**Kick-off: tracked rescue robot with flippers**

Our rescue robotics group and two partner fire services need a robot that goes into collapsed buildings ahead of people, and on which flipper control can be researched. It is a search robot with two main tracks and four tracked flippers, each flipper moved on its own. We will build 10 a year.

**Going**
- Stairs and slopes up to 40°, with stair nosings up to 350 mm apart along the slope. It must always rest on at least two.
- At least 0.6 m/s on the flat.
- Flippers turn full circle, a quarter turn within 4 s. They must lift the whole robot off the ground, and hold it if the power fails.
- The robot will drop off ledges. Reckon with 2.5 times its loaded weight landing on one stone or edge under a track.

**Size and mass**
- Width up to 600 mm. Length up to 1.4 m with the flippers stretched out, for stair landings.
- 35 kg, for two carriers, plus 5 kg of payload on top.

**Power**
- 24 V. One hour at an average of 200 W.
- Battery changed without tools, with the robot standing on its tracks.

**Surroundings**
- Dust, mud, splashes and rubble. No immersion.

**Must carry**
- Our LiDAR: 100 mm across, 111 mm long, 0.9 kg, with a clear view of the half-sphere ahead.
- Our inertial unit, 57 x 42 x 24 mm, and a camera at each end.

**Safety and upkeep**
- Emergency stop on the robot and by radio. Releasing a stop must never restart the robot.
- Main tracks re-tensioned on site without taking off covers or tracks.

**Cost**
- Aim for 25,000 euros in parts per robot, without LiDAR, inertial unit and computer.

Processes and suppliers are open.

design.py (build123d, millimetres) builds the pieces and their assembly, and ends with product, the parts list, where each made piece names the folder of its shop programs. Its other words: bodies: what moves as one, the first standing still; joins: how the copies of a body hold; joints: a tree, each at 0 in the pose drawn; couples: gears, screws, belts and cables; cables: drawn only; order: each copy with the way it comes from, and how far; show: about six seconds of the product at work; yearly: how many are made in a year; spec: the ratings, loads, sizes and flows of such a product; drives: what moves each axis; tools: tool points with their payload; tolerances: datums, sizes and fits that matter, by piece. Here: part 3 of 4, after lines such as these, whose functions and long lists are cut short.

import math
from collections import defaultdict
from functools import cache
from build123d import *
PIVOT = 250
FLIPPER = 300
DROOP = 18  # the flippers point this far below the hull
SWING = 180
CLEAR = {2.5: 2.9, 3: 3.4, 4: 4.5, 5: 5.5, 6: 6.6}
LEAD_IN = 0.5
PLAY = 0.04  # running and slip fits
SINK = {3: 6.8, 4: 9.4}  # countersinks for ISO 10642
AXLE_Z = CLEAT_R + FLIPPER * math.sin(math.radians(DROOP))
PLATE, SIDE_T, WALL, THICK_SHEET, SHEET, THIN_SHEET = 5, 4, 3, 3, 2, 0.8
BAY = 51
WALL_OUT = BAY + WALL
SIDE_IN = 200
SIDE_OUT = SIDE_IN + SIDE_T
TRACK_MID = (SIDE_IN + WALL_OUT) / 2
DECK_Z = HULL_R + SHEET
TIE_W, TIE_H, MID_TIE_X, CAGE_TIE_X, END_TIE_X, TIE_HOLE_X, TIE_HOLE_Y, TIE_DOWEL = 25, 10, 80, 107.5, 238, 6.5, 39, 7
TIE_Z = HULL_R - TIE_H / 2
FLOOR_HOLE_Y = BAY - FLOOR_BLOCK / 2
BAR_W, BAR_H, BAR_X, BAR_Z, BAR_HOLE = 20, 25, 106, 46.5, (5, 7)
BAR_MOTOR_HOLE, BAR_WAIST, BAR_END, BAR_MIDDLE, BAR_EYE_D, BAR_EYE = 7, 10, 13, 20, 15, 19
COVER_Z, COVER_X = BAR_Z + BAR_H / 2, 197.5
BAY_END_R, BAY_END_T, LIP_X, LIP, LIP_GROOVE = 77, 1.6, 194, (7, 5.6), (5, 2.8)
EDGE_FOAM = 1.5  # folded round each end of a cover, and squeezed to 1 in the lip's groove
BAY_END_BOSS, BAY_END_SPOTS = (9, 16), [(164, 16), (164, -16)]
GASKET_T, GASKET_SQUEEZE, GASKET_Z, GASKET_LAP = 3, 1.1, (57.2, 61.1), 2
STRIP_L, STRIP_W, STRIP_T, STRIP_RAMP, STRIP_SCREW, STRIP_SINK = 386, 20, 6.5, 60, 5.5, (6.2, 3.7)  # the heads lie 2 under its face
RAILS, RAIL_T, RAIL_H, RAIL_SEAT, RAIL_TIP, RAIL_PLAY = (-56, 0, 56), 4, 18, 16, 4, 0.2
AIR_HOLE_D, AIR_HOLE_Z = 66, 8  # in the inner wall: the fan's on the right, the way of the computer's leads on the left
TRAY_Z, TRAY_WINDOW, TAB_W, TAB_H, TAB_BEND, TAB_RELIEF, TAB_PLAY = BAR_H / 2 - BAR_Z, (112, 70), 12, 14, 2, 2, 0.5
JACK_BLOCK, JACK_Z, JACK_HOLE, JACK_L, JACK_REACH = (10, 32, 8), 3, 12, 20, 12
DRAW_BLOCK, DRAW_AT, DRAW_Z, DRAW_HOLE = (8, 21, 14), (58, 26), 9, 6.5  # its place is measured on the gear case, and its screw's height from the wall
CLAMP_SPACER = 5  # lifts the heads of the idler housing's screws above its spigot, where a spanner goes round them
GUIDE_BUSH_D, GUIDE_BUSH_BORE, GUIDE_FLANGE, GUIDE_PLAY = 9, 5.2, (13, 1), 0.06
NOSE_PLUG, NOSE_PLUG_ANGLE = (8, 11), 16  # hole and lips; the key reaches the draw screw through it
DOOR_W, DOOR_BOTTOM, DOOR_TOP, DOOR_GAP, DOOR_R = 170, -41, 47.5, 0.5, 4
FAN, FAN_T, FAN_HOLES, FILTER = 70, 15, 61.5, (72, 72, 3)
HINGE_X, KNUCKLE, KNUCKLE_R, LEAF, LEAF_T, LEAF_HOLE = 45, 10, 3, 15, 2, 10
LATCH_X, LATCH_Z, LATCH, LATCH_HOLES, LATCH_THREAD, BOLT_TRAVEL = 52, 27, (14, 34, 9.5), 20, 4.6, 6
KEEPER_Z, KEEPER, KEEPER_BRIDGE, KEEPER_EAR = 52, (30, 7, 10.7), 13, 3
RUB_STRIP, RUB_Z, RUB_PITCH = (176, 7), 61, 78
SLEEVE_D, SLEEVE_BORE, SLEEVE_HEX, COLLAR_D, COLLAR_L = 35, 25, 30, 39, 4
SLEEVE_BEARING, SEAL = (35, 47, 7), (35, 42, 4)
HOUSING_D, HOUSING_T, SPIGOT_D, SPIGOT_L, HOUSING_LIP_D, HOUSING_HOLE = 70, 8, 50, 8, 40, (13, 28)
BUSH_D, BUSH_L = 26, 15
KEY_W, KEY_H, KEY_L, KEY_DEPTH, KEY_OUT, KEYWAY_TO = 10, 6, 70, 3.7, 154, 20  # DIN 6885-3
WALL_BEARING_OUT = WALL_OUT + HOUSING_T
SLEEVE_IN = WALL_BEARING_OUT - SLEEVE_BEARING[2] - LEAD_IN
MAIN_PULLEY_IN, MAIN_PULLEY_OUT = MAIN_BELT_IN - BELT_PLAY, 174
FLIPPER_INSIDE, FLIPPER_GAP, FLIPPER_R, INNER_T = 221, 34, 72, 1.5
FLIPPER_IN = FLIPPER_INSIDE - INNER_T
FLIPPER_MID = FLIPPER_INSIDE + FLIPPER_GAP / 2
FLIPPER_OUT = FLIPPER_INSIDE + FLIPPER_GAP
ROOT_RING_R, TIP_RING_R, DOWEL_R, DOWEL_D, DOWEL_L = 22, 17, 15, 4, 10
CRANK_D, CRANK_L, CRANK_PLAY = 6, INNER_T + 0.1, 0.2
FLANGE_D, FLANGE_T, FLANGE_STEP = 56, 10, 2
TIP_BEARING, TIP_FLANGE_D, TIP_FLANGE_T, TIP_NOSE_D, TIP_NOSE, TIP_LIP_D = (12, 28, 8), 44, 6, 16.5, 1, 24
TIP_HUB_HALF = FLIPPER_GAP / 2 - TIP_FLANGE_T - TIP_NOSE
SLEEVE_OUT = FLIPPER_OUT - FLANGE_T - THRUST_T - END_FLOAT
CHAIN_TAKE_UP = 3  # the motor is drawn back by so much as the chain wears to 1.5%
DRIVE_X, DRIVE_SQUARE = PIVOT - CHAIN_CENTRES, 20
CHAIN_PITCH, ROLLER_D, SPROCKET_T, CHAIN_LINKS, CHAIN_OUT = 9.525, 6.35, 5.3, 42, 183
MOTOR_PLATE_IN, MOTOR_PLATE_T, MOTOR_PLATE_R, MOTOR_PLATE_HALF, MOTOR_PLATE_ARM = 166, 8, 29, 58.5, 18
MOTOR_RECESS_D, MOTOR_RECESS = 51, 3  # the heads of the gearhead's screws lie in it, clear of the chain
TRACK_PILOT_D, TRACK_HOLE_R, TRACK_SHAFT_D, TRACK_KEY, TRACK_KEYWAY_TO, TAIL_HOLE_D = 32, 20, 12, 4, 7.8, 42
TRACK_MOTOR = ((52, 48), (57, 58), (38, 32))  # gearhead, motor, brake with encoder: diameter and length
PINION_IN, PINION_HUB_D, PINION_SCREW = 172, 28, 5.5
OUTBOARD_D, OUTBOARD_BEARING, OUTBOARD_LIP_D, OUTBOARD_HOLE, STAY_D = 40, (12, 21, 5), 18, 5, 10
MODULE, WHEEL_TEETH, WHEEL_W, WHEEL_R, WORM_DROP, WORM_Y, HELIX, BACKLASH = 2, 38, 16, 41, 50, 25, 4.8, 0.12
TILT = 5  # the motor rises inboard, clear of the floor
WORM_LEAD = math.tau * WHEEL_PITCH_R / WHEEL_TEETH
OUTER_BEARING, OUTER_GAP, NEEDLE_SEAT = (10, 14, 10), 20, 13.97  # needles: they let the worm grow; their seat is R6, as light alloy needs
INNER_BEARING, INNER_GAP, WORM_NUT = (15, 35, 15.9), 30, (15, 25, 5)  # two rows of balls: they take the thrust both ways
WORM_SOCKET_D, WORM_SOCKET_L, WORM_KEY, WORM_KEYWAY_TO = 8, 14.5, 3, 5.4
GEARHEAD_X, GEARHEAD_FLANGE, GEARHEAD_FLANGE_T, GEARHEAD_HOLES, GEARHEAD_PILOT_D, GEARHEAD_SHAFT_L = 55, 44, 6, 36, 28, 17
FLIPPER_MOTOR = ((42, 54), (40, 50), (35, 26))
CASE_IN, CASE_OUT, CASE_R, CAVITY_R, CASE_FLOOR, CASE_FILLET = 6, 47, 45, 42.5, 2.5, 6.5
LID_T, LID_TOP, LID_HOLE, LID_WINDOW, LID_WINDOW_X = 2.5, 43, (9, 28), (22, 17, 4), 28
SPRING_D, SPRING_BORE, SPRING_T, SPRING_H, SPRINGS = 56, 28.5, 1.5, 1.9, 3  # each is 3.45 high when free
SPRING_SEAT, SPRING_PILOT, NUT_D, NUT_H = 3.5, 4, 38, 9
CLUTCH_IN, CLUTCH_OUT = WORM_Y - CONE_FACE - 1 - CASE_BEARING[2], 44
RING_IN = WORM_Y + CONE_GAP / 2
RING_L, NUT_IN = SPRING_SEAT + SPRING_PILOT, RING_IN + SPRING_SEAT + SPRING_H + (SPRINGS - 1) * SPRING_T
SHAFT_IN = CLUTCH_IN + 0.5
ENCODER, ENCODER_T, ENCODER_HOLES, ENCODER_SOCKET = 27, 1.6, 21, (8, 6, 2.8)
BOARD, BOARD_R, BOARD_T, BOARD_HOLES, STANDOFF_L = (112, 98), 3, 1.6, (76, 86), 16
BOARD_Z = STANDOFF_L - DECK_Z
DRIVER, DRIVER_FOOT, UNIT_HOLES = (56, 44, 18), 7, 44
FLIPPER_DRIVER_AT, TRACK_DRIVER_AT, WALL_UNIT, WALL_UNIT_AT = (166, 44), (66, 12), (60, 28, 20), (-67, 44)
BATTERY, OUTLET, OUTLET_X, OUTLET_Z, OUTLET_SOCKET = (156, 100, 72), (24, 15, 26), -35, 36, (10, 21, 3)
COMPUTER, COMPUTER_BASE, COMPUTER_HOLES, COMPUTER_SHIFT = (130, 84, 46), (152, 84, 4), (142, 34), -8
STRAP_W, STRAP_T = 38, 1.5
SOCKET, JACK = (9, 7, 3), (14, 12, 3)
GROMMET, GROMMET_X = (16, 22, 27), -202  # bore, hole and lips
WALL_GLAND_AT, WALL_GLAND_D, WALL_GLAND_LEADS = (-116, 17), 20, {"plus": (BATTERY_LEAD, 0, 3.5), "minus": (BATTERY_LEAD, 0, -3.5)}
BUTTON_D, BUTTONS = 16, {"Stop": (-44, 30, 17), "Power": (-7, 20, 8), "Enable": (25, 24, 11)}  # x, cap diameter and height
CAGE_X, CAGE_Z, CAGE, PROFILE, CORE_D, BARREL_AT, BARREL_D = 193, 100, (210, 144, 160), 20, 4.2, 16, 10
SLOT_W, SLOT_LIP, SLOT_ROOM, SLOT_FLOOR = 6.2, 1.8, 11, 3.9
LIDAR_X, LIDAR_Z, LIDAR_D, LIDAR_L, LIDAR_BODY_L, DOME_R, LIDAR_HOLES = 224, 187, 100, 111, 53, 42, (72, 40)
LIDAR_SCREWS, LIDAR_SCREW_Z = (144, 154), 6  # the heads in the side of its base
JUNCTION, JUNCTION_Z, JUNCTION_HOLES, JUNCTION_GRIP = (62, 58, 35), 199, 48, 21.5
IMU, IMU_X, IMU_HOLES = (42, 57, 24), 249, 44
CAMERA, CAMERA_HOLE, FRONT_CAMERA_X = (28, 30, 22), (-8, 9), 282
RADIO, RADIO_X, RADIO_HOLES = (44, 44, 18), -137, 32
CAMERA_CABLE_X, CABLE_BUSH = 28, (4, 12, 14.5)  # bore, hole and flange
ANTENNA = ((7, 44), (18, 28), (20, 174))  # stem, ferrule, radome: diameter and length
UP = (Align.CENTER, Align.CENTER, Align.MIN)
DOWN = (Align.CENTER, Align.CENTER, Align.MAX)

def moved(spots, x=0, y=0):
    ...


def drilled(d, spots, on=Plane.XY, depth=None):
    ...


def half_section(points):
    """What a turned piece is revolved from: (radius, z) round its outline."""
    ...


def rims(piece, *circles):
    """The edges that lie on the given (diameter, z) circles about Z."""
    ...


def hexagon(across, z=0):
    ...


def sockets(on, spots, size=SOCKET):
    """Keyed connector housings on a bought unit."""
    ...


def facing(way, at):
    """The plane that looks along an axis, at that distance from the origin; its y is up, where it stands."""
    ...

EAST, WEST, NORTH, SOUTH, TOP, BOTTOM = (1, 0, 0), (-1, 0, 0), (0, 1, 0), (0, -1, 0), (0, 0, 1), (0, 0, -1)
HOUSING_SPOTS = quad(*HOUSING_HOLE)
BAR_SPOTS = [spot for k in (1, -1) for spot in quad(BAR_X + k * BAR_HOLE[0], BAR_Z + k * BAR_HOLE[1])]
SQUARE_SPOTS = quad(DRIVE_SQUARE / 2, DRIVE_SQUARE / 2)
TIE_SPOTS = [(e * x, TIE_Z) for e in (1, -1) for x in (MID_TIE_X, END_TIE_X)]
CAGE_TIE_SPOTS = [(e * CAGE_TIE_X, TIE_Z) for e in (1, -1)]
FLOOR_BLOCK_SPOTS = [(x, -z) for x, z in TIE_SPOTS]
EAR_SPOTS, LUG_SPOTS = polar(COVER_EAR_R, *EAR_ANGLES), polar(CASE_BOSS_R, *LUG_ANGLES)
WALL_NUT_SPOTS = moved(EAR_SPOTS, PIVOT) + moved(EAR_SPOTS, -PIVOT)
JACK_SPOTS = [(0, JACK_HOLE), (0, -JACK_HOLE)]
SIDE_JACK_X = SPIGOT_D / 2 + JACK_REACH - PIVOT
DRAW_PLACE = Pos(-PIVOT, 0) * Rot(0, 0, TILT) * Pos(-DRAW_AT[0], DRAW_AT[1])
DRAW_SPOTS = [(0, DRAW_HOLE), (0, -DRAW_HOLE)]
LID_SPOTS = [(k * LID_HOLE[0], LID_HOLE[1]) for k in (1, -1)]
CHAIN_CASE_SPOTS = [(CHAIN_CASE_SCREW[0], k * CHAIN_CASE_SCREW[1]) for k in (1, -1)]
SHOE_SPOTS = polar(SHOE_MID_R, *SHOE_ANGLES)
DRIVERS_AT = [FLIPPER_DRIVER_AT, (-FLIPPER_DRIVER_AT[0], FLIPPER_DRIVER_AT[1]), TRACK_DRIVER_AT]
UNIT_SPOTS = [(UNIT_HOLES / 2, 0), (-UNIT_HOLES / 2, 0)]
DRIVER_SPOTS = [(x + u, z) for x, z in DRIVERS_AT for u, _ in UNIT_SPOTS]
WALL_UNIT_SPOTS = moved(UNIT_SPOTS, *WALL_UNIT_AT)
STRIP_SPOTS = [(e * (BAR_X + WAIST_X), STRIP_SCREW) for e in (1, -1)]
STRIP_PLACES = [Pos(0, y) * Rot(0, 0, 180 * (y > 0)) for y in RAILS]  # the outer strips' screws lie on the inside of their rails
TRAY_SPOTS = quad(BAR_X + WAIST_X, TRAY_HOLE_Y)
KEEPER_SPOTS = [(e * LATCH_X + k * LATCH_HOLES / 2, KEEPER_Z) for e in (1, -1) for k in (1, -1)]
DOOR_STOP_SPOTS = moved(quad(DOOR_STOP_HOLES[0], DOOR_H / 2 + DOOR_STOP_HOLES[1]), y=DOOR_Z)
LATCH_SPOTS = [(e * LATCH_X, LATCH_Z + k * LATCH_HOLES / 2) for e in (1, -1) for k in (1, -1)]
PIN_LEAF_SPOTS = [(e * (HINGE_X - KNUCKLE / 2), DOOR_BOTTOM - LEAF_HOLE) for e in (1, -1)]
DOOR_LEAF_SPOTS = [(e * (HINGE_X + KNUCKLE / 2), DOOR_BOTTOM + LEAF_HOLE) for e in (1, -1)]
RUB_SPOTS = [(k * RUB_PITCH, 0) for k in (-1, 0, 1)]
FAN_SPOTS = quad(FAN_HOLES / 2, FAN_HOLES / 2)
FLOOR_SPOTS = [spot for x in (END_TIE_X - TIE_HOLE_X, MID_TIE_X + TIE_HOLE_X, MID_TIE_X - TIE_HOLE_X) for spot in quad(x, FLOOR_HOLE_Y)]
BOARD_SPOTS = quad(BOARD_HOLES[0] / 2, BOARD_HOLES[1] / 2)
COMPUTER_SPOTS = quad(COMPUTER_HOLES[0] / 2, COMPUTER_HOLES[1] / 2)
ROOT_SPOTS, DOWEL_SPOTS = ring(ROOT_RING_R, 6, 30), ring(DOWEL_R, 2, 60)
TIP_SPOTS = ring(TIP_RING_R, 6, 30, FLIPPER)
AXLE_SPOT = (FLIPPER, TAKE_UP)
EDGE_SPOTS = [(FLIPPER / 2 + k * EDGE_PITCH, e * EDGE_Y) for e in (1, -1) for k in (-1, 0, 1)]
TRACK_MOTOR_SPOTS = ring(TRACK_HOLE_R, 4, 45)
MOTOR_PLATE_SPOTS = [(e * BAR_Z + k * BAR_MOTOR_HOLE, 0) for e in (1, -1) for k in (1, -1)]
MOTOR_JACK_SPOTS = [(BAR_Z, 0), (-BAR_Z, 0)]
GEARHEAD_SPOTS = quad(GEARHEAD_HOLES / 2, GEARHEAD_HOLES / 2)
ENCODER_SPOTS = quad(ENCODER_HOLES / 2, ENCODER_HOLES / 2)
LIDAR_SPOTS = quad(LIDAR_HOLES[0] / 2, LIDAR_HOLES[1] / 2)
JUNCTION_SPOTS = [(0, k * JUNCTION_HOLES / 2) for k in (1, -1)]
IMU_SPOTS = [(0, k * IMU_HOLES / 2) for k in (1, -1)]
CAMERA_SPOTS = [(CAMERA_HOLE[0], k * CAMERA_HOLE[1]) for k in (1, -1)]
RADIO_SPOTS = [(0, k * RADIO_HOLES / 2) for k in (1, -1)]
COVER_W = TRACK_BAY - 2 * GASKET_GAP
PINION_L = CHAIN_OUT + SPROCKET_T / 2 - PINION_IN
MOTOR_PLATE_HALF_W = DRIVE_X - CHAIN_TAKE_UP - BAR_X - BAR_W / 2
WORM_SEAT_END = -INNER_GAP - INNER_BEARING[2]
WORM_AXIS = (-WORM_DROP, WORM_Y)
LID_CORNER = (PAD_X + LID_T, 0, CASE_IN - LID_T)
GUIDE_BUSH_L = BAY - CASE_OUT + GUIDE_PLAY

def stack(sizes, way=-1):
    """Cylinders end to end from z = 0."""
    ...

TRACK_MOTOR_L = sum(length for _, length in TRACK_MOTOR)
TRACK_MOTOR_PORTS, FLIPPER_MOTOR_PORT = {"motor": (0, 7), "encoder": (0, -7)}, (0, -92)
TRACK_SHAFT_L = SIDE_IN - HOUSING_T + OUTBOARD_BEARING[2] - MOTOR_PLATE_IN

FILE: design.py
def make_track_motor():
    with BuildPart() as motor:
        stack(TRACK_MOTOR)
        Cylinder((TRACK_PILOT_D - PLAY) / 2, 3, align=UP)
        drilled(15 + PLAY, [(0, 0)], facing(TOP, 3), 23)
        drilled(5, TRACK_MOTOR_SPOTS, depth=10)
        sockets(facing(BOTTOM, TRACK_MOTOR_L), TRACK_MOTOR_PORTS.values())
    return motor.part


def make_track_motor_shaft():
    shoulder = PINION_IN - MOTOR_PLATE_IN
    with BuildPart() as shaft:
        with Locations((0, 0, shoulder)):
            Cylinder(15 / 2, shoulder + 19.9, align=DOWN)
            with Locations((TRACK_SHAFT_D / 2 - 0.5, 0, 1)):
                Box(TRACK_KEY, TRACK_KEY - PLAY, PINION_L - 2, align=UP)
        Cylinder((TRACK_SHAFT_D - 0.01) / 2, TRACK_SHAFT_L, align=UP)
    return shaft.part


def make_flipper_motor():
    with BuildPart() as motor:
        stack(FLIPPER_MOTOR)
        with BuildSketch():
            RectangleRounded(GEARHEAD_FLANGE, GEARHEAD_FLANGE, 3)
        extrude(amount=-GEARHEAD_FLANGE_T)
        Cylinder((GEARHEAD_PILOT_D - PLAY) / 2, 2, align=UP)
        drilled(WORM_SOCKET_D + PLAY, [(0, 0)], facing(TOP, 2), 22)
        drilled(CLEAR[4], GEARHEAD_SPOTS)
        sockets(facing(NORTH, FLIPPER_MOTOR[1][0] / 2 - 1), [FLIPPER_MOTOR_PORT])
    return motor.part


def make_flipper_motor_shaft():
    with BuildPart() as shaft:
        with Locations((0, 0, GEARHEAD_SHAFT_L)):
            Cylinder((WORM_SOCKET_D - 0.02) / 2, GEARHEAD_SHAFT_L + 19.9, align=DOWN)
            with Locations((WORM_KEYWAY_TO - 0.2 - WORM_KEY / 2, 0, -1)):
                Box(WORM_KEY, WORM_KEY - PLAY, 12, align=DOWN)
    return shaft.part


DRIVER_PORTS = {"power": (-17, 11), "bus in": (0, 11), "bus out": (17, 11), "motor": (-10, -10), "encoder": (10, -10)}
SWITCH_JACKS, SWITCH_POWER = {"lidar": (-21, -4), "computer": (-5, -4), "radio": (11, -4)}, (24.5, -4)
RECEIVER_PORTS = {"stop": (-12, -4), "aerial": (18, 4)}
COMPUTER_PORTS = {"front bus": (24, 24), "network": (8, 24), "power": (-8, 24), "rear bus": (-24, 24), "imu": (16, 36), "front camera": (0, 36), "rear camera": (-16, 36)}


def cased(size, holes, thread):
    """The case of a bought unit, standing on its tapped base."""
    with BuildPart() as case:
        with BuildSketch():
            RectangleRounded(size[0], size[1], 3)
        extrude(amount=size[2])
        with Locations(*holes):
            Cylinder(thread / 2, 8, align=UP, mode=Mode.SUBTRACT)
    return case.part


def make_servo_driver():
    with BuildPart() as driver:
        with BuildSketch():
            RectangleRounded(DRIVER[0], DRIVER[1], 3)
        extrude(amount=DRIVER[2])
        with Locations(facing(TOP, DRIVER[2])), Locations(*UNIT_SPOTS):
            CounterBoreHole(CLEAR[3] / 2, 3.2, DRIVER[2] - DRIVER_FOOT)
        sockets(facing(TOP, DRIVER[2]), DRIVER_PORTS.values())
    return driver.part


def make_network_switch():
    with BuildPart() as switch:
        add(cased(WALL_UNIT, UNIT_SPOTS, 3))
        sockets(facing(TOP, WALL_UNIT[2]), SWITCH_JACKS.values(), JACK)
        sockets(facing(TOP, WALL_UNIT[2]), [SWITCH_POWER])
    return switch.part


def make_stop_receiver():
    with BuildPart() as receiver:
        add(cased(WALL_UNIT, UNIT_SPOTS, 3))
        sockets(facing(TOP, WALL_UNIT[2]), RECEIVER_PORTS.values())
    return receiver.part


def make_computer():
    with BuildPart() as computer:
        for length, width, height in (COMPUTER, COMPUTER_BASE):
            with BuildSketch():
                RectangleRounded(length, width, 3)
            extrude(amount=height)
        drilled(CLEAR[4], COMPUTER_SPOTS)
        with Locations((0, 0, COMPUTER[2])), GridLocations(8, 0, 15, 1):
            Box(4, COMPUTER[1], 6, align=DOWN, mode=Mode.SUBTRACT)
        sockets(facing(NORTH, COMPUTER[1] / 2), COMPUTER_PORTS.values())
    return computer.part


OUTLET_PORT = ((BATTERY[1] + OUTLET[1]) / 2, OUTLET_Z + OUTLET[2] / 2)


def make_battery():
    """Its outlet is behind the door: one polarised XT90 socket, whose plug is the robot's isolator."""
    with BuildPart() as battery:
        Box(*BATTERY, align=UP)
        fillet(battery.edges(), 4)
        with Locations((OUTLET_X, -OUTLET_PORT[0], OUTLET_Z)):
            Box(*OUTLET, align=UP)
        sockets(facing(WEST, OUTLET[0] / 2 - OUTLET_X), [OUTLET_PORT], OUTLET_SOCKET)
    return battery.part


def make_strap():
    """Goes round battery and tray, and closes behind the door."""
    with BuildPart() as strap:
        with BuildSketch(Plane.YZ):
            with Locations((0, (BATTERY[2] - SHEET) / 2)):
                RectangleRounded(BATTERY[1] + 2 * STRAP_T, BATTERY[2] + SHEET + 2 * STRAP_T, STRAP_T)
                Rectangle(BATTERY[1], BATTERY[2] + SHEET, mode=Mode.SUBTRACT)
        extrude(amount=STRAP_W / 2, both=True)
    return strap.part


FAN_PORT = (6 - FAN_HOLES / 2, -FAN_HOLES / 2)


def make_fan():
    with BuildPart() as fan:
        with BuildSketch():
            RectangleRounded(FAN, FAN, 4)
            Circle(FAN / 2 - 1.5, mode=Mode.SUBTRACT)
        extrude(amount=FAN_T)
        with Locations((0, 0, FAN_T)), PolarLocations(0, 2, 45, 180):
            Box(FAN, 3, 2, align=DOWN)
        with Locations((0, 0, 2)):
            Cylinder(14, FAN_T - 2, align=UP)
        with Locations((0, 0, FAN_T / 2 - 1)), PolarLocations(22, 7):
            Box(19, 13, 1, rotation=(35, 0, 0))
        drilled(CLEAR[3], FAN_SPOTS)
    return fan.part


def make_filter_mat():
    with BuildPart() as mat:
        Box(*FILTER, align=UP)
    return mat.part


def make_encoder():
    """A varnished board, whose chip looks through the lid at the magnet."""
    with BuildPart() as encoder:
        Box(ENCODER, ENCODER, ENCODER_T, align=UP)
        Box(6, 5, 1.2, align=DOWN)
        drilled(CLEAR[2.5], ENCODER_SPOTS)
        with Locations((0, ENCODER / 2)):
            Box(*ENCODER_SOCKET, align=UP)
    return encoder.part


def make_magnet_screw():
    with BuildPart() as screw:
        Cylinder(12, 1.5, align=UP)
        extrude(hexagon(13), 4)
        Cylinder(3, 12, align=DOWN)
    return screw.part


LIDAR_PORT = (0, 12)


def make_lidar():
    with BuildPart() as lidar:
        Cylinder(LIDAR_D / 2, LIDAR_BODY_L, align=UP)
        chamfer(lidar.edges().group_by(Axis.Z)[-1], 4)
        drilled(4, LIDAR_SPOTS, facing(BOTTOM, 0), 8)
        with Locations(*[Rot(0, 0, angle) * Pos(LIDAR_D / 2, 0, LIDAR_SCREW_Z) for angle in LIDAR_SCREWS]):
            Cylinder(2, 2, rotation=(0, 90, 0))
        sockets(facing(NORTH, LIDAR_D / 2 - 1), [LIDAR_PORT])
    return lidar.part


def make_lidar_dome():
    with BuildPart() as dome:
        Cylinder(DOME_R, LIDAR_L - LIDAR_BODY_L - DOME_R, align=UP)
        with Locations((0, 0, LIDAR_L - LIDAR_BODY_L - DOME_R)):
            Sphere(DOME_R, arc_size1=0, align=UP)
    return dome.part


JUNCTION_PORTS, PIGTAIL_PORT = {"power": (-14, 24), "network": (14, 12)}, (0, 22)


def make_junction_box():
    with BuildPart() as box:
        with BuildSketch():
            RectangleRounded(JUNCTION[1], JUNCTION[0], 3)
        extrude(amount=JUNCTION[2])
        with Locations(facing(TOP, JUNCTION[2])), Locations(*JUNCTION_SPOTS):
            CounterBoreHole(CLEAR[3] / 2, 3.2, JUNCTION[2] - JUNCTION_GRIP)
        sockets(facing(SOUTH, JUNCTION[0] / 2), JUNCTION_PORTS.values())
        sockets(facing(NORTH, JUNCTION[0] / 2), [PIGTAIL_PORT])
    return box.part


IMU_PORT, CAMERA_PORT = (0, IMU[2] - 7), (0, CAMERA[2] / 2)


def make_imu():
    with BuildPart() as imu:
        add(cased(IMU, IMU_SPOTS, 3))
        sockets(facing(WEST, IMU[0] / 2), [IMU_PORT])
    return imu.part


def make_camera():
    with BuildPart() as camera:
        add(cased(CAMERA, CAMERA_SPOTS, 3))
        with Locations(facing(EAST, CAMERA[0] / 2)), Locations((0, CAMERA[2] / 2)):
            Cylinder(8, 8, align=UP)
        sockets(facing(WEST, CAMERA[0] / 2), [CAMERA_PORT])
    return camera.part


RADIO_PORTS, AERIAL_PORT = {"power": (-7, 10), "network": (7, 10)}, (-12, 8)


def make_radio():
    with BuildPart() as radio:
        add(cased(RADIO, RADIO_SPOTS, 3))
        sockets(facing(WEST, RADIO[0] / 2), RADIO_PORTS.values())
        sockets(facing(TOP, RADIO[2]), [AERIAL_PORT])
    return radio.part


def make_antenna():
    with BuildPart() as antenna:
        stack(ANTENNA[:2], 1)
        extrude(hexagon(13), 4)
        Cylinder(4, 10, align=DOWN)
    return antenna.part


def make_radome():
    with BuildPart() as radome:
        stack(ANTENNA[2:], 1)
        fillet(radome.edges().group_by(Axis.Z)[-1], 4)
    return radome.part


BEZEL_H, BUTTON_L = 9, 30


def make_button(name):
    with BuildPart() as button:
        Cylinder(min(BUTTONS[name][1], 24) / 2 + 0.5, BEZEL_H, align=UP)
        stack(((BUTTON_D, 12), (BUTTON_D - 1, BUTTON_L - 12)))
        sockets(facing(BOTTOM, BUTTON_L), [(0, 0)])
    return button.part


def make_button_cap(name):
    _, d, height = BUTTONS[name]
    with BuildPart() as cap:
        Cylinder(d / 2, height, align=UP)
        fillet(cap.edges().group_by(Axis.Z)[-1], height / 3)
    return cap.part


# ======== Bought: fittings and standard parts

def make_hinge_leaf(hand, pin):
    """Half of a flag hinge about X: the leaf with the pin hangs down, the other stands up."""
    side, way = (-hand, -1) if pin else (hand, 1)
    with BuildPart() as leaf:
        with Locations((side * (KNUCKLE / 2 + 0.05), 0, 0)):
            Cylinder(KNUCKLE_R, KNUCKLE - 0.1, rotation=(0, 90, 0))
            with Locations((0, way * LEAF / 2, LEAF_T / 2 - KNUCKLE_R)):
                Box(KNUCKLE - 0.1, LEAF, LEAF_T)
        with Locations((hand * KNUCKLE / 2, 0, 0)):
            Cylinder(1.5 if pin else 1.53, KNUCKLE + 0.4 * pin, rotation=(0, 90, 0), mode=Mode.ADD if pin else Mode.SUBTRACT)
        drilled(CLEAR[3], [(side * KNUCKLE / 2, way * LEAF_HOLE)])
    return leaf.part


BOLT, BOLT_Z, KNOB = (8, 30, 3.6), 5, (6, 5, 2.5)
BOLT_CATCH, BOLT_RAMP, KEEPER_RAMP = 2.5, (2, 3.4), (0.9, 1.5)  # both ramps lean 30 degrees, and together they are longer than the catch
BOLT_TIP = KEEPER_Z - KEEPER[1] / 2 + BOLT_CATCH - LATCH_Z


def make_latch():
    with BuildPart() as latch:
        with BuildSketch():
            RectangleRounded(LATCH[0], LATCH[1], 3)
        extrude(amount=LATCH[2])
        with Locations((0, 3, BOLT_Z - 0.05)):
            Box(BOLT[0] + 0.1, LATCH[1], BOLT[2] + 0.1, align=UP, mode=Mode.SUBTRACT)
        with Locations((0, 8 - BOLT_TRAVEL / 2, BOLT_Z)):
            Box(KNOB[0] + 0.2, KNOB[1] + BOLT_TRAVEL, LATCH[2], align=UP, mode=Mode.SUBTRACT)
        drilled(3, [(0, LATCH_HOLES / 2), (0, -LATCH_HOLES / 2)], facing(BOTTOM, 0), LATCH_THREAD)
    return latch.part


def make_latch_bolt():
    with BuildPart() as bolt:
        with BuildSketch(Plane.YZ):
            with Locations((BOLT_TIP, BOLT_Z)):
                Polygon((-BOLT[1], 0), (-BOLT_RAMP[0], 0), (0, BOLT_RAMP[1]), (0, BOLT[2]), (-BOLT[1], BOLT[2]), align=None)
        extrude(amount=BOLT[0] / 2, both=True)
        with Locations((0, 8, BOLT_Z + BOLT[2])):
            Box(*KNOB, align=UP)
    return bolt.part


def make_keeper():
    with BuildPart() as keeper:
        Box(*KEEPER[:2], KEEPER_EAR, align=UP)
        Box(KEEPER_BRIDGE, *KEEPER[1:], align=UP)
        fillet(keeper.edges().filter_by(Axis.Y).group_by(Axis.Z)[-1], 1.5)
        with Locations((0, -2, BOLT_Z - 0.5)):
            Box(BOLT[0] + 2, KEEPER[1], BOLT[2] + 0.6, align=UP, mode=Mode.SUBTRACT)
        with BuildSketch(Plane.YZ):
            with Locations((-KEEPER[1] / 2, KEEPER[2])):
                Polygon((0, 0), (0, -KEEPER_RAMP[1]), (KEEPER_RAMP[0], 0), align=None)
        extrude(amount=KEEPER[0] / 2, both=True, mode=Mode.SUBTRACT)
        drilled(CLEAR[3], [(LATCH_HOLES / 2, 0), (-LATCH_HOLES / 2, 0)])
    return keeper.part


def make_ring(bore, outside, height):
    with BuildPart() as plain:
        Cylinder(outside / 2, height, align=UP)
        Hole(bore / 2)
    return plain.part


def make_lip_seal():
    """Its rim is 0.2 over the seat and its lip 0.4 under the sleeve."""
    lip, rim, height = (SEAL[0] - 0.4) / 2, (SEAL[1] + 0.2) / 2, SEAL[2]
    with BuildPart() as seal:
        revolve(half_section([(lip + 0.6, 0), (rim, 0), (rim, height), (rim - 1, height), (rim - 1, 1), (lip + 1.6, 1), (lip + 1.1, height - 0.5), (lip, height - 1)]), Axis.Z)
    return seal.part


def race_d(size):
    return size[0] + 0.32 * (size[1] - size[0])


def make_inner_race(size):
    return make_ring(size[0], race_d(size), size[2])


def make_outer_race(size):
    """The outer ring with the balls and their seals, which lie below its faces."""
    with BuildPart() as race:
        add(make_ring(race_d(size) + 0.1, size[1], size[2]))
        for on in (facing(TOP, size[2]), facing(BOTTOM, 0)):
            drilled(size[1] - 0.28 * (size[1] - size[0]), [(0, 0)], on, 0.3)
    return race.part


def make_disc_spring():
    inside, outside = SPRING_BORE / 2, SPRING_D / 2
    with BuildPart() as spring:
        underside = [(outside, 0), (outside - 1, 0), (inside + 1, SPRING_H - SPRING_T), (inside, SPRING_H - SPRING_T)]
        revolve(half_section([*underside, *moved(underside[::-1], y=SPRING_T)]), Axis.Z)
    return spring.part


def make_shaft_nut(bore, outside, height):
    with BuildPart() as nut:
        add(make_ring(bore, outside, height))
        with PolarLocations(outside / 2, 4):
            Box(4, 4.5, height, align=UP, mode=Mode.SUBTRACT)
    return nut.part


def make_needle_bearing():
    """A drawn cup with a closed end."""
    bore, outside, length = OUTER_BEARING
    with BuildPart() as cup:
        Cylinder(outside / 2, length, align=UP)
        drilled(bore + PLAY, [(0, 0)], facing(BOTTOM, 0), length - 1)
    return cup.part


def make_key():
    with BuildPart() as key:
        with BuildSketch(Plane.YZ):
            SlotOverall(KEY_L - 0.2, KEY_W - 0.02, rotation=90)
        extrude(amount=KEY_H)
    return key.part


def make_nut(size, across, height):
    with BuildPart() as nut:
        extrude(hexagon(across), height)
        Hole(size / 2)
    return nut.part


def make_lock_nut():
    with BuildPart() as nut:
        extrude(hexagon(7), 3.2)
        Cylinder(3.2, 5, align=UP)
        Hole(2)
    return nut.part


def make_hexagon_screw():
    with BuildPart() as screw:
        extrude(hexagon(7), 2.8)
        Cylinder(2, 16, align=DOWN)
        chamfer(rims(screw, (4, -16)), LEAD_IN)
    return screw.part


def make_clinch_nut(size, hole, outside, height=2):
    with BuildPart() as nut:
        Cylinder(outside / 2, height, align=UP)
        Cylinder(hole / 2, 0.9, align=DOWN)
        Hole(size / 2)
    return nut.part


def make_barrel_nut():
    with BuildPart() as nut:
        Cylinder(BARREL_D / 2, PROFILE - 1, rotation=(90, 0, 0))
        Hole(2.5)
    return nut.part


def make_slot_nut():
    with BuildPart() as nut:
        Box(12, 9, 2.8, align=UP)
        chamfer(nut.edges().filter_by(Axis.X).group_by(Axis.Z)[-1], 0.8)
        Box(12, SLOT_W - 0.4, 1.3, align=DOWN)
        Hole(2.5)
    return nut.part


def make_grommet():
    bore, hole, lip = (d / 2 for d in GROMMET)
    with BuildPart() as grommet:
        revolve(half_section([(bore, -2), (lip, -2), (lip, 0), (hole, 0), (hole, SHEET), (lip, SHEET), (lip, SHEET + 2), (bore, SHEET + 2)]), Axis.Z)
    return grommet.part


def make_nose_plug():
    hole, lip = (d / 2 for d in NOSE_PLUG)
    with BuildPart() as stopper:
        revolve(half_section([(0, -SHEET - 2), (hole - 0.5, -SHEET - 2), (hole + 0.6, -SHEET - 0.2), (hole + 0.1, -SHEET - 0.2), (hole + 0.1, 0), (lip, 0), (lip, 1), (0, 1)]), Axis.Z)
    return stopper.part


def make_edge_foam():
    """Folded round the +X end of a cover."""
    with BuildPart() as foam:
        with Locations((LIP_X, 0, THIN_SHEET / 2)):
            Box(COVER_X + EDGE_FOAM - LIP_X, COVER_W, THIN_SHEET + 2 * EDGE_FOAM, align=(Align.MIN, Align.CENTER, Align.CENTER))
        Box(2 * COVER_X, COVER_W, THIN_SHEET, align=UP, mode=Mode.SUBTRACT)
    return foam.part


def make_cable_bush():
    bore, hole, flange = (d / 2 for d in CABLE_BUSH)
    ribs = [corner for z in (-PLATE + 0.2, -PLATE / 2) for corner in ((hole - 0.2, z), (hole + 0.5, z + 1.5), (hole - 0.2, z + 1.5))]
    with BuildPart() as bush:
        revolve(half_section([(bore, ribs[0][1]), *ribs, (hole, 0), (flange, 0), (flange, 1.5), (bore, 1.5)]), Axis.Z)
    return bush.part


def make_gland(size, leads):
    with BuildPart() as gland:
        extrude(hexagon(1.2 * size), 7)
        Cylinder(size / 2, 10, align=DOWN)
        for d, x, y in leads.values():
            drilled(d, [(x, y)])
    return gland.part


def make_dowel():
    with BuildPart() as dowel:
        Cylinder(DOWEL_D / 2, DOWEL_L, align=UP)
        chamfer(dowel.edges().filter_by(GeomType.CIRCLE), 0.4)
    return dowel.part


HEADS = {"ISO7380": {2.5: (4.7, 1.4, 1.5), 3: (5.7, 1.65, 2), 4: (7.6, 2.2, 2.5), 5: (9.5, 2.75, 3)}, "ISO4762": {3: (5.5, 3, 2.5), 4: (7, 4, 3), 5: (8.5, 5, 4)},
         "ISO10642": {3: (6.72, 1.86, 2), 4: (8.96, 2.48, 2.5)}, "ISO4026": {4: (4, 0, 2), 5: (5, 0, 2.5)}, "TAPPING": {3.5: (7, 2.6, 2.5)}}  # diameter, height, key
SCREWS = {"Button screw": "ISO7380", "Cap screw": "ISO4762", "Countersunk screw": "ISO10642", "Set screw": "ISO4026", "Tapping screw": "TAPPING"}


def screw_size(name):
    kind, _, size = name.rpartition(" ")
    d, length = map(float, size.lstrip("M").split("x"))
    return SCREWS[kind], d, length


def make_screw(name):
    standard, d, length = screw_size(name)
    across, height, key = HEADS[standard][d]
    r, tip = across / 2, 0.12 * d
    dome = [(d / 2, 0), (r, 0), (r, 0.15 * height), (0.9 * r, 0.4 * height), (0.68 * r, 0.75 * height), (0.4 * r, height)]
    head = {"ISO4762": [(d / 2, 0), (r, 0), (r, 0.9 * height), (0.9 * r, height)], "ISO10642": [(d / 2, -height), (r, 0)], "ISO4026": [(r, 0)]}.get(standard, dome)
    top = head[-1][1]
    with BuildPart() as screw:
        revolve(half_section([(0, -length), (d / 2 - tip, -length), (d / 2, tip - length), *head, (0, top)]), Axis.Z)
        extrude(hexagon(key, top), -0.42 * d, mode=Mode.SUBTRACT)
    return screw.part


# ======== Layout, in the order of assembly

places, bodies, joins = defaultdict(list), defaultdict(list, hull=[]), []
joints, couples, drives, cables = [], [], [], []

HULL = Pos(0, 0, AXLE_Z)
FLIP, HALF_TURN, LAID = Rot(180, 0, 0), Rot(0, 0, 180), Rot(-90, 0, 0)
ENDS = {"front": HULL, "rear": HULL * HALF_TURN}
SIDES = {"right": HULL * Rot(90, 0, 0), "left": HULL * HALF_TURN * Rot(90, 0, 0)}  # x toward the track motor, y up, z out
CORNERS = {"right": {"front": 1, "rear": -1}, "left": {"rear": 1, "front": -1}}


def point(frame, *at):
    return [round(v, 3) for v in (frame * Pos(*at)).position]


def heading(frame, way):
    return [round(v, 4) for v in (frame * Pos(*way)).position - frame.position]


def look(way, at=0):
    return facing(way, at).location


def fit(piece, *where, body="hull", way=TOP, travel=25, into=None):
    """Enters copies of a piece, and gives the step that brings them in along its own `way`; `into` is what they are pressed in."""
    names = [f"{piece}-{len(places[piece]) + k + 1}" for k in range(len(where))]
    places[piece] += where
    bodies[body] += names
    joins.extend([name, into, "press"] for name in names if into)
    return {"put": names, "from": heading(where[0], way), "travel": travel}


def last(piece):
    return f"{piece}-{len(places[piece])}"


def unit(*steps):
    """The parts of one bought unit go in together."""
    return {**steps[0], "put": [name for step in steps for name in step["put"]]}


def laid_in(step, how):
    return {"put": step["put"], "in_place": how}


def group(name, steps, frame, *moves):
    return [{"group": name, "steps": steps}, {"put": ["@" + name], "path": [heading(frame, move) for move in moves]}]


def screws(name, frame, spots, z=0, way=1, body="hull"):
    """Screws whose heads bear at z, on the upper side of the frame or (way -1) the lower."""
    return fit(name, *[frame * Pos(x, y, z) * Rot(90 - 90 * way, 0, 0) for x, y in spots], body=body, travel=screw_size(name)[2] + 1)


def sunk_screws(name, frame, spots, z=0, way=1):
    """Countersunk screws, whose heads lie just under the face at z."""
    size = screw_size(name)[1]
    return screws(name, frame, spots, z - way * (SINK[size] - HEADS["ISO10642"][size][0]) / 2, way)


def bearing(name, place, seat, fixed, turning, way=TOP):
    return unit(fit(name + " outer ring", place, body=fixed, way=way, into=seat), fit(name + " inner ring", place, body=turning))


def housing(name, place, fixed, sleeve, travel=20):
    """A bearing housing with its bearing and lip seal."""
    steps = [fit("Bearing housing", place, body=fixed)]
    seat = last("Bearing housing")
    steps += [bearing("Sleeve bearing", place * Pos(0, 0, HOUSING_T - SLEEVE_BEARING[2]), seat, fixed, sleeve),
              fit("Lip seal", place * Pos(0, 0, -SPIGOT_L), body=fixed, way=BOTTOM, into=seat)]
    races[sleeve].append(last("Sleeve bearing inner ring"))
    return group(name + " housing", steps, place, (0, 0, travel))

def take_up(name, frame):
    """A block with its jack screw, which points to -x."""
    jack = screws(f"Set screw M4x{JACK_L}", frame * look(EAST), [(0, JACK_Z)], JACK_L - JACK_REACH)
    return [*group(name + " take-up", [fit("Take-up block", frame), jack], frame, (0, 0, 15)), screws("Button screw M3x12", frame, JACK_SPOTS, JACK_BLOCK[2])]


def gasket(piece, frame, on, way=TOP):
    step = fit(piece, frame, way=way)
    joins.append([last(piece), last(on), "glue"])
    return step


races, parts = defaultdict(list), {}


def floor_unit():
    # The standoffs are the hardened kind that clinches into 7075
    floor = HULL * Pos(0, 0, -DECK_Z)
    steps = [fit("Floor", floor),
             fit("Standoff", *[floor * Pos(x, y) for x, y in BOARD_SPOTS], way=BOTTOM, into="Floor-1"),
             fit("Floor block", *[HULL * Pos(x, k * FLOOR_HOLE_Y, z) for x, z in FLOOR_BLOCK_SPOTS for k in (1, -1)]),
             sunk_screws("Countersunk screw M3x10", floor, FLOOR_SPOTS, way=-1),
             fit("Power board", HULL * Pos(0, 0, BOARD_Z)),
             screws("Button screw M3x6", HULL, BOARD_SPOTS, BOARD_Z + BOARD_T)]
    return [*group("floor", steps, floor, (0, 0, -50)), *[screws("Button screw M4x10", frame, FLOOR_BLOCK_SPOTS, WALL_OUT) for frame in SIDES.values()]]


def track_drive(side):
    frame, body = SIDES[side] * Pos(DRIVE_X, 0, MOTOR_PLATE_IN), f"{side} track motor"
    pinion = frame * Pos(0, 0, PINION_IN - MOTOR_PLATE_IN)
    steps = [unit(fit("Track motor", frame), fit("Track motor shaft", frame, body=body)),
             fit("Motor plate", frame, travel=40),
             screws("Button screw M5x12", frame, TRACK_MOTOR_SPOTS, MOTOR_PLATE_T - MOTOR_RECESS),
             fit("Motor sprocket", pinion, body=body, travel=30),
             screws("Set screw M4x6", pinion * look(EAST), [(0, PINION_SCREW)], TRACK_SHAFT_D / 2 + 1.5 + 6, body=body)]
    parts[body] = {piece: last(piece) for piece in ("Track motor", "Track motor shaft", "Motor sprocket")}
    edge = frame * Pos(0, 0, MOTOR_PLATE_T / 2) * look(WEST, MOTOR_PLATE_HALF_W)
    pulls = screws("Cap screw M4x20", edge, MOTOR_PLATE_SPOTS, CHAIN_TAKE_UP + BAR_WAIST)
    return [*group(f"{side} track drive", steps, frame, (0, 0, 180)), screws("Set screw M5x16", edge, MOTOR_JACK_SPOTS, 16),
            {"put": pulls["put"], "path": [heading(frame, (-32, 0, 0)), heading(frame, (0, 0, 60))]}]


def tray_frame(side):
    return SIDES[side] * Pos(0, TRAY_Z, TRACK_MID) * LAID


def load_frame(side):
    return tray_frame(side) * Pos(0, 0, SHEET)


def computer_frame():
    return load_frame("left") * Pos(0, COMPUTER_SHIFT)


def wall_frame(side, at):
    """On the inner wall, facing the centre bay."""
    return SIDES[side] * Pos(*at, BAY) * Rot(0, 180, 0)


def corner_frame(end, side):
    return SIDES[side] * Pos(CORNERS[side][end] * PIVOT, 0)


def flipper_frame(end, side):
    return corner_frame(end, side) * Rot(0, 0, -DROOP if CORNERS[side][end] > 0 else 180 + DROOP)


def case_frame(end, side):
    return corner_frame(end, side) * Rot(0, 0, -TILT * CORNERS[side][end])


def worm_frame(end, side):
    """Its z runs along the worm, away from the motor, and its y toward the wheel."""
    return case_frame(end, side) * Pos(0, *WORM_AXIS) * Rot(0, 90 * CORNERS[side][end], 0)


def flipper_motor_frame(end, side):
    return worm_frame(end, side) * Pos(0, 0, -GEARHEAD_X)


def encoder_frame(end, side):
    return case_frame(end, side) * Pos(0, 0, CASE_IN - LID_T) * Rot(0, 180, 0)


def clutch(end, side):
    """The flipper's shaft with bearing, wheel and clutch, run in and set on the bench. In the robot the nut is held through the case's window, and the flipper turned."""
    frame, body = flipper_frame(end, side), f"{end} {side} flipper"
    # The bearing is pressed onto the bare hub, by its inner ring
    steps = [fit("Clutch hub", frame * Pos(0, 0, CLUTCH_IN), body=body), bearing("Case bearing", corner_frame(end, side) * Pos(0, 0, CLUTCH_IN), None, "hull", body, BOTTOM)]
    joins.append([last("Case bearing inner ring"), last("Clutch hub"), "press"])
    for piece, place in (("Worm wheel", case_frame(end, side) * Pos(0, 0, WORM_Y) * Rot(0, 0, -90)), ("Pressure ring", frame * Pos(0, 0, RING_IN)),
                         *[("Disc spring", frame * Pos(0, 0, RING_IN + SPRING_SEAT + k * SPRING_T)) for k in range(SPRINGS)],
                         ("Clutch nut", frame * Pos(0, 0, NUT_IN)), ("Flipper shaft", frame * Pos(0, 0, SHAFT_IN))):
        steps.append(fit(piece, place, body=body, travel=35))
    steps.append(fit("Magnet screw", frame * Pos(0, 0, CLUTCH_IN) * FLIP, body=body))
    parts[body] = {"Worm wheel": last("Worm wheel")}
    return group(f"{end} {side} clutch", steps, frame, (0, 0, 45))


def worm(end, side):
    """The worm with its bearing is screwed in through the wheel's teeth; retainer and motor follow."""
    frame, motor, body = worm_frame(end, side), flipper_motor_frame(end, side), f"{end} {side} worm"
    steps = [fit("Worm", frame * Rot(0, 0, 90), body=body), bearing("Inner worm bearing", frame * Pos(0, 0, WORM_SEAT_END), None, "hull", body, BOTTOM),
             fit("Worm nut", frame * Pos(0, 0, WORM_SEAT_END - WORM_NUT[2]), body=body, way=BOTTOM)]
    joins.append([last("Inner worm bearing inner ring"), last("Worm"), "press"])
    built, put = group(body, steps, frame, (0, 0, -90))
    steps = [built, put | {"lead": WORM_LEAD, "at": point(frame, 0, 0, 0)}, fit("Bearing retainer", motor, way=BOTTOM),
             unit(fit("Flipper motor", motor, way=BOTTOM, travel=30), fit("Flipper motor shaft", motor * Rot(0, 0, 90), body=body)),
             screws("Cap screw M4x12", motor, GEARHEAD_SPOTS, -GEARHEAD_FLANGE_T, -1)]
    parts[body] = {piece: last(piece) for piece in ("Worm", "Flipper motor", "Flipper motor shaft")}
    return steps


def service_lid(end, side):
    frame, encoder = case_frame(end, side) * Rot(0, 0, 90 - 90 * CORNERS[side][end]), encoder_frame(end, side)
    steps = [fit("Service lid", frame), fit("Encoder", encoder), screws("Button screw M2.5x4", encoder, ENCODER_SPOTS, ENCODER_T)]
    return [*group(f"{end} {side} lid", steps, frame, (70, 0, 0)), sunk_screws("Countersunk screw M3x8", frame * look(EAST), LID_SPOTS, LID_CORNER[0])]


def draw_screw(side):
    frame = SIDES[side] * DRAW_PLACE * Pos(0, 0, BAY) * FLIP
    axis, face = frame * look(WEST) * Pos(0, DRAW_Z), DRAW_BLOCK[0] / 2
    steps = [fit("Draw block", frame), screws("Button screw M4x25", axis, [(0, 0)], face), fit("Lock nut", axis * Pos(0, 0, -face) * FLIP)]
    return [*group(f"{side} draw screw", steps, frame, (-20, 0, 0)), screws("Button screw M4x10", frame, DRAW_SPOTS, -WALL, -1)]


def gear_unit(end, side):
    """One flipper's whole drive, built and greased on the bench, then held on the inner wall by the ears of its cover."""
    name, corner, driven = f"{end} {side}", corner_frame(end, side), CORNERS[side][end] > 0
    case, gear_cover = ("Gear case", "Gear cover") if driven else ("Idler gear case", "Idler gear cover")
    body, sleeve = name + " flipper", name + " sleeve"
    steps = [fit(case, case_frame(end, side)), fit("Needle bearing", worm_frame(end, side) * Pos(0, 0, OUTER_GAP), into=last(case)), *clutch(end, side), *worm(end, side)]
    cover = [fit(gear_cover, corner), bearing("Cover bearing", corner * Pos(0, 0, CLUTCH_OUT), last(gear_cover), "hull", body, BOTTOM),
             bearing("Sleeve bearing", corner * Pos(0, 0, WALL_BEARING_OUT - SLEEVE_BEARING[2]), last(gear_cover), "hull", sleeve)]
    races[sleeve].append(last("Sleeve bearing inner ring"))
    joins.append([last("Cover bearing inner ring"), last("Flipper shaft"), "press"])
    steps += [*group(name + " gear cover", cover, corner, (0, 0, 220)), sunk_screws("Countersunk screw M4x12", corner, LUG_SPOTS, BAY)]
    steps = group(name + " gear unit", steps, corner, (0, 0, -230))
    if driven:
        return [*steps, screws("Button screw M5x10", corner, EAR_SPOTS, CASE_OUT, -1)]
    return [*steps, fit("Guide bush", *[corner * Pos(x, y, BAY) * FLIP for x, y in EAR_SPOTS]),
            screws("Button screw M5x10", corner, EAR_SPOTS, BAY - GUIDE_BUSH_L - GUIDE_FLANGE[1], -1), *draw_screw(side)]


def tray(side):
    frame = tray_frame(side)
    steps = [fit("Tray", frame)]
    if side == "left":
        steps.append(fit("Clinch nut", *[frame * Pos(x, y + COMPUTER_SHIFT) * FLIP for x, y in COMPUTER_SPOTS], into=last("Tray")))
        steps = group("computer tray", steps, frame, (0, 0, 20))
    return [*steps, screws("Button screw M4x8", frame, TRAY_SPOTS, SHEET)]


def track_frame(side):
    """An inner wall with all that stands on it."""
    frame, bay_end_spots = SIDES[side], [(-x, z) for x, z in BAY_END_SPOTS]

    def bars(piece, level):
        return [fit(piece, *[frame * Pos(e * BAR_X, level * BAR_Z, TRACK_MID) * Rot(90 - 90 * level, 90 - 90 * e, 0) for e in (1, -1)], way=(0, 0, level)),
                screws("Button screw M4x10", frame, [spot for spot in BAR_SPOTS if spot[1] * level > 0], BAY, -1)]

    steps = [fit("Inner wall", frame * Pos(0, 0, BAY)),
             fit("Wall nut", *[frame * Pos(x, z, WALL_OUT) for x, z in WALL_NUT_SPOTS], into=last("Inner wall")),
             gasket("Wall gasket", frame * Pos(0, 0, WALL_OUT), "Inner wall"),
             fit("Servo driver", *[wall_frame(side, at) for at in DRIVERS_AT]),
             screws("Button screw M3x10", frame, DRIVER_SPOTS, BAY - DRIVER_FOOT, -1),
             fit("Network switch" if side == "left" else "Stop receiver", wall_frame(side, WALL_UNIT_AT)),
             screws("Button screw M3x10", frame, WALL_UNIT_SPOTS, WALL_OUT)]
    if side == "right":
        # Air comes in by the right door's filter, and leaves past the drivers and the computer by the left's
        steps += [fit("Fan", wall_frame(side, (0, AIR_HOLE_Z))), screws("Button screw M3x20", frame, moved(FAN_SPOTS, y=AIR_HOLE_Z), BAY - FAN_T, -1),
                  fit("Wall gland", frame * Pos(*WALL_GLAND_AT, WALL_OUT)), fit("Wall gland nut", wall_frame(side, WALL_GLAND_AT))]
    steps += [*bars("Cross bar", -1), *tray(side)]
    if side == "left":
        steps += [fit("Computer", computer_frame(), travel=100), screws("Button screw M4x8", computer_frame(), COMPUTER_SPOTS, COMPUTER_BASE[2])]
    steps += [*bars("Upper cross bar", 1), fit("Stay", frame * Pos(-DRIVE_X, 0, SIDE_IN) * FLIP, way=BOTTOM, travel=150),
              screws("Button screw M5x12", frame, [(-DRIVE_X, 0)], BAY, -1), *track_drive(side),
              fit("Bay end", frame * Pos(0, 0, WALL_OUT) * HALF_TURN, travel=150), screws("Tapping screw 3.5x13", frame, bay_end_spots, BAY, -1)]
    for end in CORNERS[side]:
        steps += gear_unit(end, side)
    return group(f"{side} track frame", steps, frame, (0, 0, 60))


def tie(x):
    frame = HULL * Pos(x, 0, TIE_Z)
    steps = [fit("Tie", frame), *[fit("Dowel", frame * look(way, WALL_OUT - DOWEL_L) * Pos(TIE_DOWEL, 0), into=last("Tie")) for way in (NORTH, SOUTH)]]
    return group(f"tie {x:g}", steps, frame, (0, 120, 0))


def hull_frame():
    steps = [*track_frame("right"), *[step for x, _ in TIE_SPOTS + CAGE_TIE_SPOTS for step in tie(x)], *track_frame("left")]
    return [*steps, *[screws("Button screw M4x10", frame, TIE_SPOTS + CAGE_TIE_SPOTS, WALL_OUT) for frame in SIDES.values()], *floor_unit()]


def sleeve_unit(end, side):
    frame, body = corner_frame(end, side), f"{end} {side} sleeve"
    driven = CORNERS[side][end] > 0
    pulley = "Main pulley" if driven else "Idler pulley"
    steps = [fit("Sleeve", frame * Pos(0, 0, SLEEVE_IN), body=body),
             fit("Bush", frame * Pos(0, 0, SLEEVE_OUT - BUSH_L), body=body, into=last("Sleeve")),
             fit("Key", frame * Pos(SLEEVE_D / 2 - KEY_DEPTH, 0, KEY_OUT), body=body, way=EAST),
             fit(pulley, frame * Pos(0, 0, MAIN_PULLEY_IN), body=body, travel=190)]
    parts[body] = {piece: last(piece) for piece in ("Sleeve", pulley)}
    if driven:
        steps.append(fit("Sleeve sprocket", frame * Pos(0, 0, MAIN_PULLEY_OUT), body=body, travel=70))
        parts[body]["Sleeve sprocket"] = last("Sleeve sprocket")
    return group(f"{end} {side} sleeve", steps, frame, (0, 0, 210))


def bay_cover(name, frame, strips):
    """A cover with slide strips at the places in `strips`; at the others its screws bear on the sheet."""
    frame *= Pos(0, COVER_Z, TRACK_MID) * LAID
    sheet = [fit("Bay cover", frame), *[gasket("Edge foam", frame * turn, "Bay cover", EAST) for turn in (Location(), HALF_TURN)]]
    steps = [*group(name + " cover", sheet, frame, (0, -200, 0)), fit("Slide strip", *[frame * Pos(0, 0, THIN_SHEET) * place for place in strips])]
    for place in STRIP_PLACES:
        screw, z = ("Button screw M3x10", STRIP_T - STRIP_SINK[1]) if place in strips else ("Button screw M3x6", 0)
        steps.append(screws(screw, frame * place, STRIP_SPOTS, THIN_SHEET + z))
    return steps


def belt_rails(frame):
    """Above the lower run alone, which bears the robot."""
    return fit("Belt rail", *[frame * Pos(0, COVER_Z, TRACK_MID + z - RAIL_T / 2) for z in RAILS], way=NORTH)


def chain(side):
    """The chain in its case, and the outboard bearing on the motor's shaft."""
    frame, motor = SIDES[side], f"{side} track motor"
    outboard = frame * Pos(DRIVE_X, 0, SIDE_IN) * FLIP
    backing = [fit("Outboard housing", outboard),
               bearing("Outboard bearing", outboard * Pos(0, 0, HOUSING_T - OUTBOARD_BEARING[2]), last("Outboard housing"), "hull", motor)]
    joins.append([last("Outboard bearing inner ring"), parts[motor]["Track motor shaft"], "press"])
    return [fit("Chain case", frame * Pos(0, 0, WALL_OUT), travel=210), laid_in(fit("Chain", frame * Pos(DRIVE_X, 0, CHAIN_OUT)), "threaded"),
            *group(f"{side} outboard housing", backing, frame, (0, 0, 70))]


def side_plate(side):
    """Each housing is slid onto its sleeve alone and in sight; the plate then goes over their spigots."""
    frame, (driven, idle) = SIDES[side], CORNERS[side]
    housings = [step for end in CORNERS[side] for step in housing(f"{end} {side} side", corner_frame(end, side) * Pos(0, 0, SIDE_IN) * FLIP, "hull", f"{end} {side} sleeve", -70)]
    steps = [fit("Side plate", frame * Pos(0, 0, SIDE_IN)), gasket("Side gasket", frame * Pos(0, 0, SIDE_IN - GASKET_T), "Side plate", BOTTOM),
             fit("Door stop", frame * Pos(0, 0, SIDE_IN - SHEET), way=BOTTOM), screws("Button screw M3x6", frame, DOOR_STOP_SPOTS, SIDE_IN - SHEET, -1),
             gasket("Door gasket", frame * Pos(0, 0, SIDE_IN), "Door stop"),
             fit("Belt shoe", corner_frame(driven, side) * Pos(0, 0, SIDE_IN) * FLIP), screws("Button screw M5x16", corner_frame(driven, side), SHOE_SPOTS, SIDE_OUT)]
    # Draw screw and jack screw tension the belt, and the four hexagon screws are tightened last. Later on, a key reaches the draw screw through
    # the plug in the end cover, and key and open spanner reach the others in the gap behind the flipper, so that nothing has to come off.
    return [*housings, *group(f"{side} side plate", steps, frame, (0, 0, 70)),
            screws("Button screw M4x12", frame, BAR_SPOTS + moved(SQUARE_SPOTS, -DRIVE_X), SIDE_OUT),
            screws("Button screw M4x12", corner_frame(driven, side), HOUSING_SPOTS, SIDE_OUT), screws("Tapping screw 3.5x12", frame, CHAIN_CASE_SPOTS, SIDE_OUT),
            screws("Button screw M4x12", frame, moved(SQUARE_SPOTS, DRIVE_X), SIDE_OUT), *take_up(side, frame * Pos(SIDE_JACK_X, 0, SIDE_OUT)),
            *[fit(piece, *[corner_frame(idle, side) * Pos(x, y, SIDE_OUT + z) for x, y in HOUSING_SPOTS]) for piece, z in (("Clamp spacer", 0), ("Hexagon screw", CLAMP_SPACER))]]


def door(side):
    frame, body = SIDES[side], f"{side} door"
    inside, bolts = frame * Pos(0, 0, SIDE_OUT - SHEET), {}
    steps = [fit("Door", inside, body=body), fit("Door nut", *[inside * Pos(spot) * FLIP for spot in DOOR_LEAF_SPOTS], body=body, into=last("Door"))]
    for end, e in CORNERS[side].items():
        hand, bolt = "Right" if e > 0 else "Left", f"{end} {side} bolt"
        hinge, latch = frame * Pos(e * HINGE_X, DOOR_BOTTOM, SIDE_OUT + KNUCKLE_R), frame * Pos(e * LATCH_X, LATCH_Z, SIDE_OUT)
        steps += [unit(fit(f"{hand} hinge flag", hinge, body=body), fit(f"{hand} hinge pin", hinge)),
                  unit(fit("Latch", latch, body=body), fit("Latch bolt", latch, body=bolt))]
        joints.append({"name": bolt, "type": "slide", "on": body, "moves": bolt, "at": point(latch, 0, 0, BOLT_Z), "axis": BOTTOM,
                       "range": [0, BOLT_TRAVEL], "holds_by": [last("Latch"), last("Latch bolt")]})
        bolts[bolt] = BOLT_TRAVEL
    steps += [screws("Button screw M3x6", frame, DOOR_LEAF_SPOTS, SIDE_OUT + LEAF_T, body=body),
              screws("Button screw M3x6", inside, LATCH_SPOTS, way=-1, body=body), fit("Filter mat", inside * FLIP, body=body)]
    joins.append([last("Filter mat"), last("Door"), "glue"])
    # With the robot on its tracks the door meets the ground at 114 degrees. All of it then lies below the tray, and the battery slides out over it.
    joints.append({"name": body, "type": "hinge", "on": "hull", "moves": body, "at": point(frame, 0, DOOR_BOTTOM, SIDE_OUT + KNUCKLE_R),
                   "axis": heading(frame, EAST), "range": [0, 180], "after": bolts, "holds_by": "hand"})
    keepers = fit("Keeper", *[frame * Pos(e * LATCH_X, KEEPER_Z, SIDE_OUT) for e in (1, -1)])
    return [*group(body, steps, frame, (0, 0, 40)), screws("Button screw M3x6", frame, PIN_LEAF_SPOTS, SIDE_OUT + LEAF_T),
            {"put": keepers["put"], "path": [heading(frame, (0, 6, 0)), heading(frame, (0, 0, 20))]},
            screws("Button screw M3x8", frame, KEEPER_SPOTS, SIDE_OUT + KEEPER_EAR),
            fit("Rub strip", frame * Pos(0, RUB_Z, SIDE_OUT)), screws("Button screw M3x6", frame, moved(RUB_SPOTS, y=RUB_Z), SIDE_OUT + SHEET)]


def flipper(end, side):
    name = f"{end} {side}"
    frame, corner, body, sleeve, tip = flipper_frame(end, side), corner_frame(end, side), name + " flipper", name + " sleeve", name + " tip"
    inside, outside = FLIPPER_INSIDE, FLIPPER_OUT + SHEET
    tip_wheel = Location(point(frame, FLIPPER, 0, FLIPPER_MID), corner.orientation)
    inner = [fit("Inner plate", frame * Pos(0, 0, FLIPPER_IN), body=body), *housing(body, frame * Pos(0, 0, inside), body, sleeve),
             fit("Belt guide", *[frame * Pos(FLIPPER / 2, 0, FLIPPER_MID) * Rot(0, 0, turn) for turn in (0, 180)], body=body),
             fit("Tip flange", frame * Pos(FLIPPER, 0, inside), body=body), fit("Tip axle", frame * Pos(FLIPPER, 0, FLIPPER_MID), body=body),
             screws("Button screw M4x8", frame, HOUSING_SPOTS, FLIPPER_IN, -1, body), screws("Button screw M4x12", frame, EDGE_SPOTS, FLIPPER_IN, -1, body),
             screws("Button screw M4x8", frame, [AXLE_SPOT], inside - CRANK_L, -1, body)]
    wheel = [fit("Tip pulley", tip_wheel, body=tip)]
    for turn in (Location(), FLIP):
        wheel.append(bearing("Tip bearing", tip_wheel * turn * Pos(0, 0, TIP_HUB_HALF - TIP_BEARING[2]), last("Tip pulley"), tip, body))
    # Two setting pins line up the drilled holes while the screws are tightened; then each hole is reamed through plate and flange, and takes its dowel
    outer = [fit("Outer plate", frame * Pos(0, 0, FLIPPER_OUT), body=body), fit("Shaft flange", frame * Pos(0, 0, FLIPPER_OUT - FLANGE_T), body=body, way=BOTTOM),
             screws("Button screw M5x10", frame, ROOT_SPOTS, outside, body=body),
             fit("Dowel", *[frame * Pos(x, y, outside - DOWEL_L) for x, y in DOWEL_SPOTS], body=body, into=last("Shaft flange"))]
    joins.extend([dowel, last("Outer plate"), "press"] for dowel in outer[-1]["put"])
    upright = frame * Pos(0, 0, FLIPPER_MID) * Rot(90 - 90 * CORNERS[side][end], 0, 0)
    steps = [*group(name + " inner plate", inner, frame, (0, 0, 50)), fit("Root pulley", corner * Pos(0, 0, FLIPPER_MID), body=sleeve, travel=40),
             fit("Thrust washer", frame * Pos(0, 0, SLEEVE_OUT), body=body),
             *group(tip, wheel, frame, (0, 0, 40)), fit("Flipper belt", upright, body=body, travel=40) | {"from": heading(frame, TOP)},
             fit("Tip flange", frame * Pos(FLIPPER, 0, FLIPPER_OUT) * FLIP, body=body, way=BOTTOM),
             *group(name + " outer plate", outer, frame, (0, 0, 30)), screws("Button screw M5x12", frame, [(0, 0)], outside, body=body),
             screws("Button screw M4x12", frame, EDGE_SPOTS, outside, body=body)]
    # The tip's thirteen screws are started, the axle's inner screw is turned clockwise until the belt is taut, and then they are tightened
    steps += [screws("Button screw M4x8", frame, [AXLE_SPOT] + TIP_SPOTS, outside, body=body), screws("Button screw M4x8", frame, TIP_SPOTS, FLIPPER_IN, -1, body)]
    # The rings are a push fit between shoulders: the flipper draws off after its centre screw
    joins.extend([race, parts[sleeve]["Sleeve"], "press"] for race in races[sleeve])

    gear, axis, lift = parts[name + " worm"], worm_frame(end, side), heading(ENDS[end], SOUTH)
    joints.extend([
        {"name": body, "type": "hinge", "on": "hull", "moves": body, "at": point(frame, 0, 0, FLIPPER_MID), "axis": lift, "range": [DROOP - SWING, DROOP + SWING]},
        {"name": name + " worm", "type": "hinge", "on": "hull", "moves": name + " worm", "at": point(axis, 0, 0, 0), "axis": heading(axis, TOP)},
        {"name": tip, "type": "hinge", "on": body, "moves": tip, "at": point(tip_wheel, 0, 0, 0), "axis": NORTH}])
    couples.extend([
        {"follows": name + " worm", "drive": body, "ratio": -WHEEL_TEETH, "between": [gear["Worm"], parts[body]["Worm wheel"]]},
        {"follows": tip, "drive": sleeve_joint(end, side), "between": [last("Tip pulley"), last("Root pulley")], "belt": last("Flipper belt")}])
    # 0.24 N m x 21 x 0.81 x 38 x 0.44 gives 68 N m. Robot and payload take 44 on four skidding tips, 66 on two and 81 on two that skid.
    # The driver limits the peak, and the clutch slips only in a blow
    drives.append({"joint": body, "by": [gear["Flipper motor"], gear["Flipper motor shaft"]], "rated": 66, "peak": 90, "speed": 30, "brake": True})
    return steps


def sleeve_joint(end, side):
    return f"{side} track" if CORNERS[side][end] > 0 else f"{side} idler"
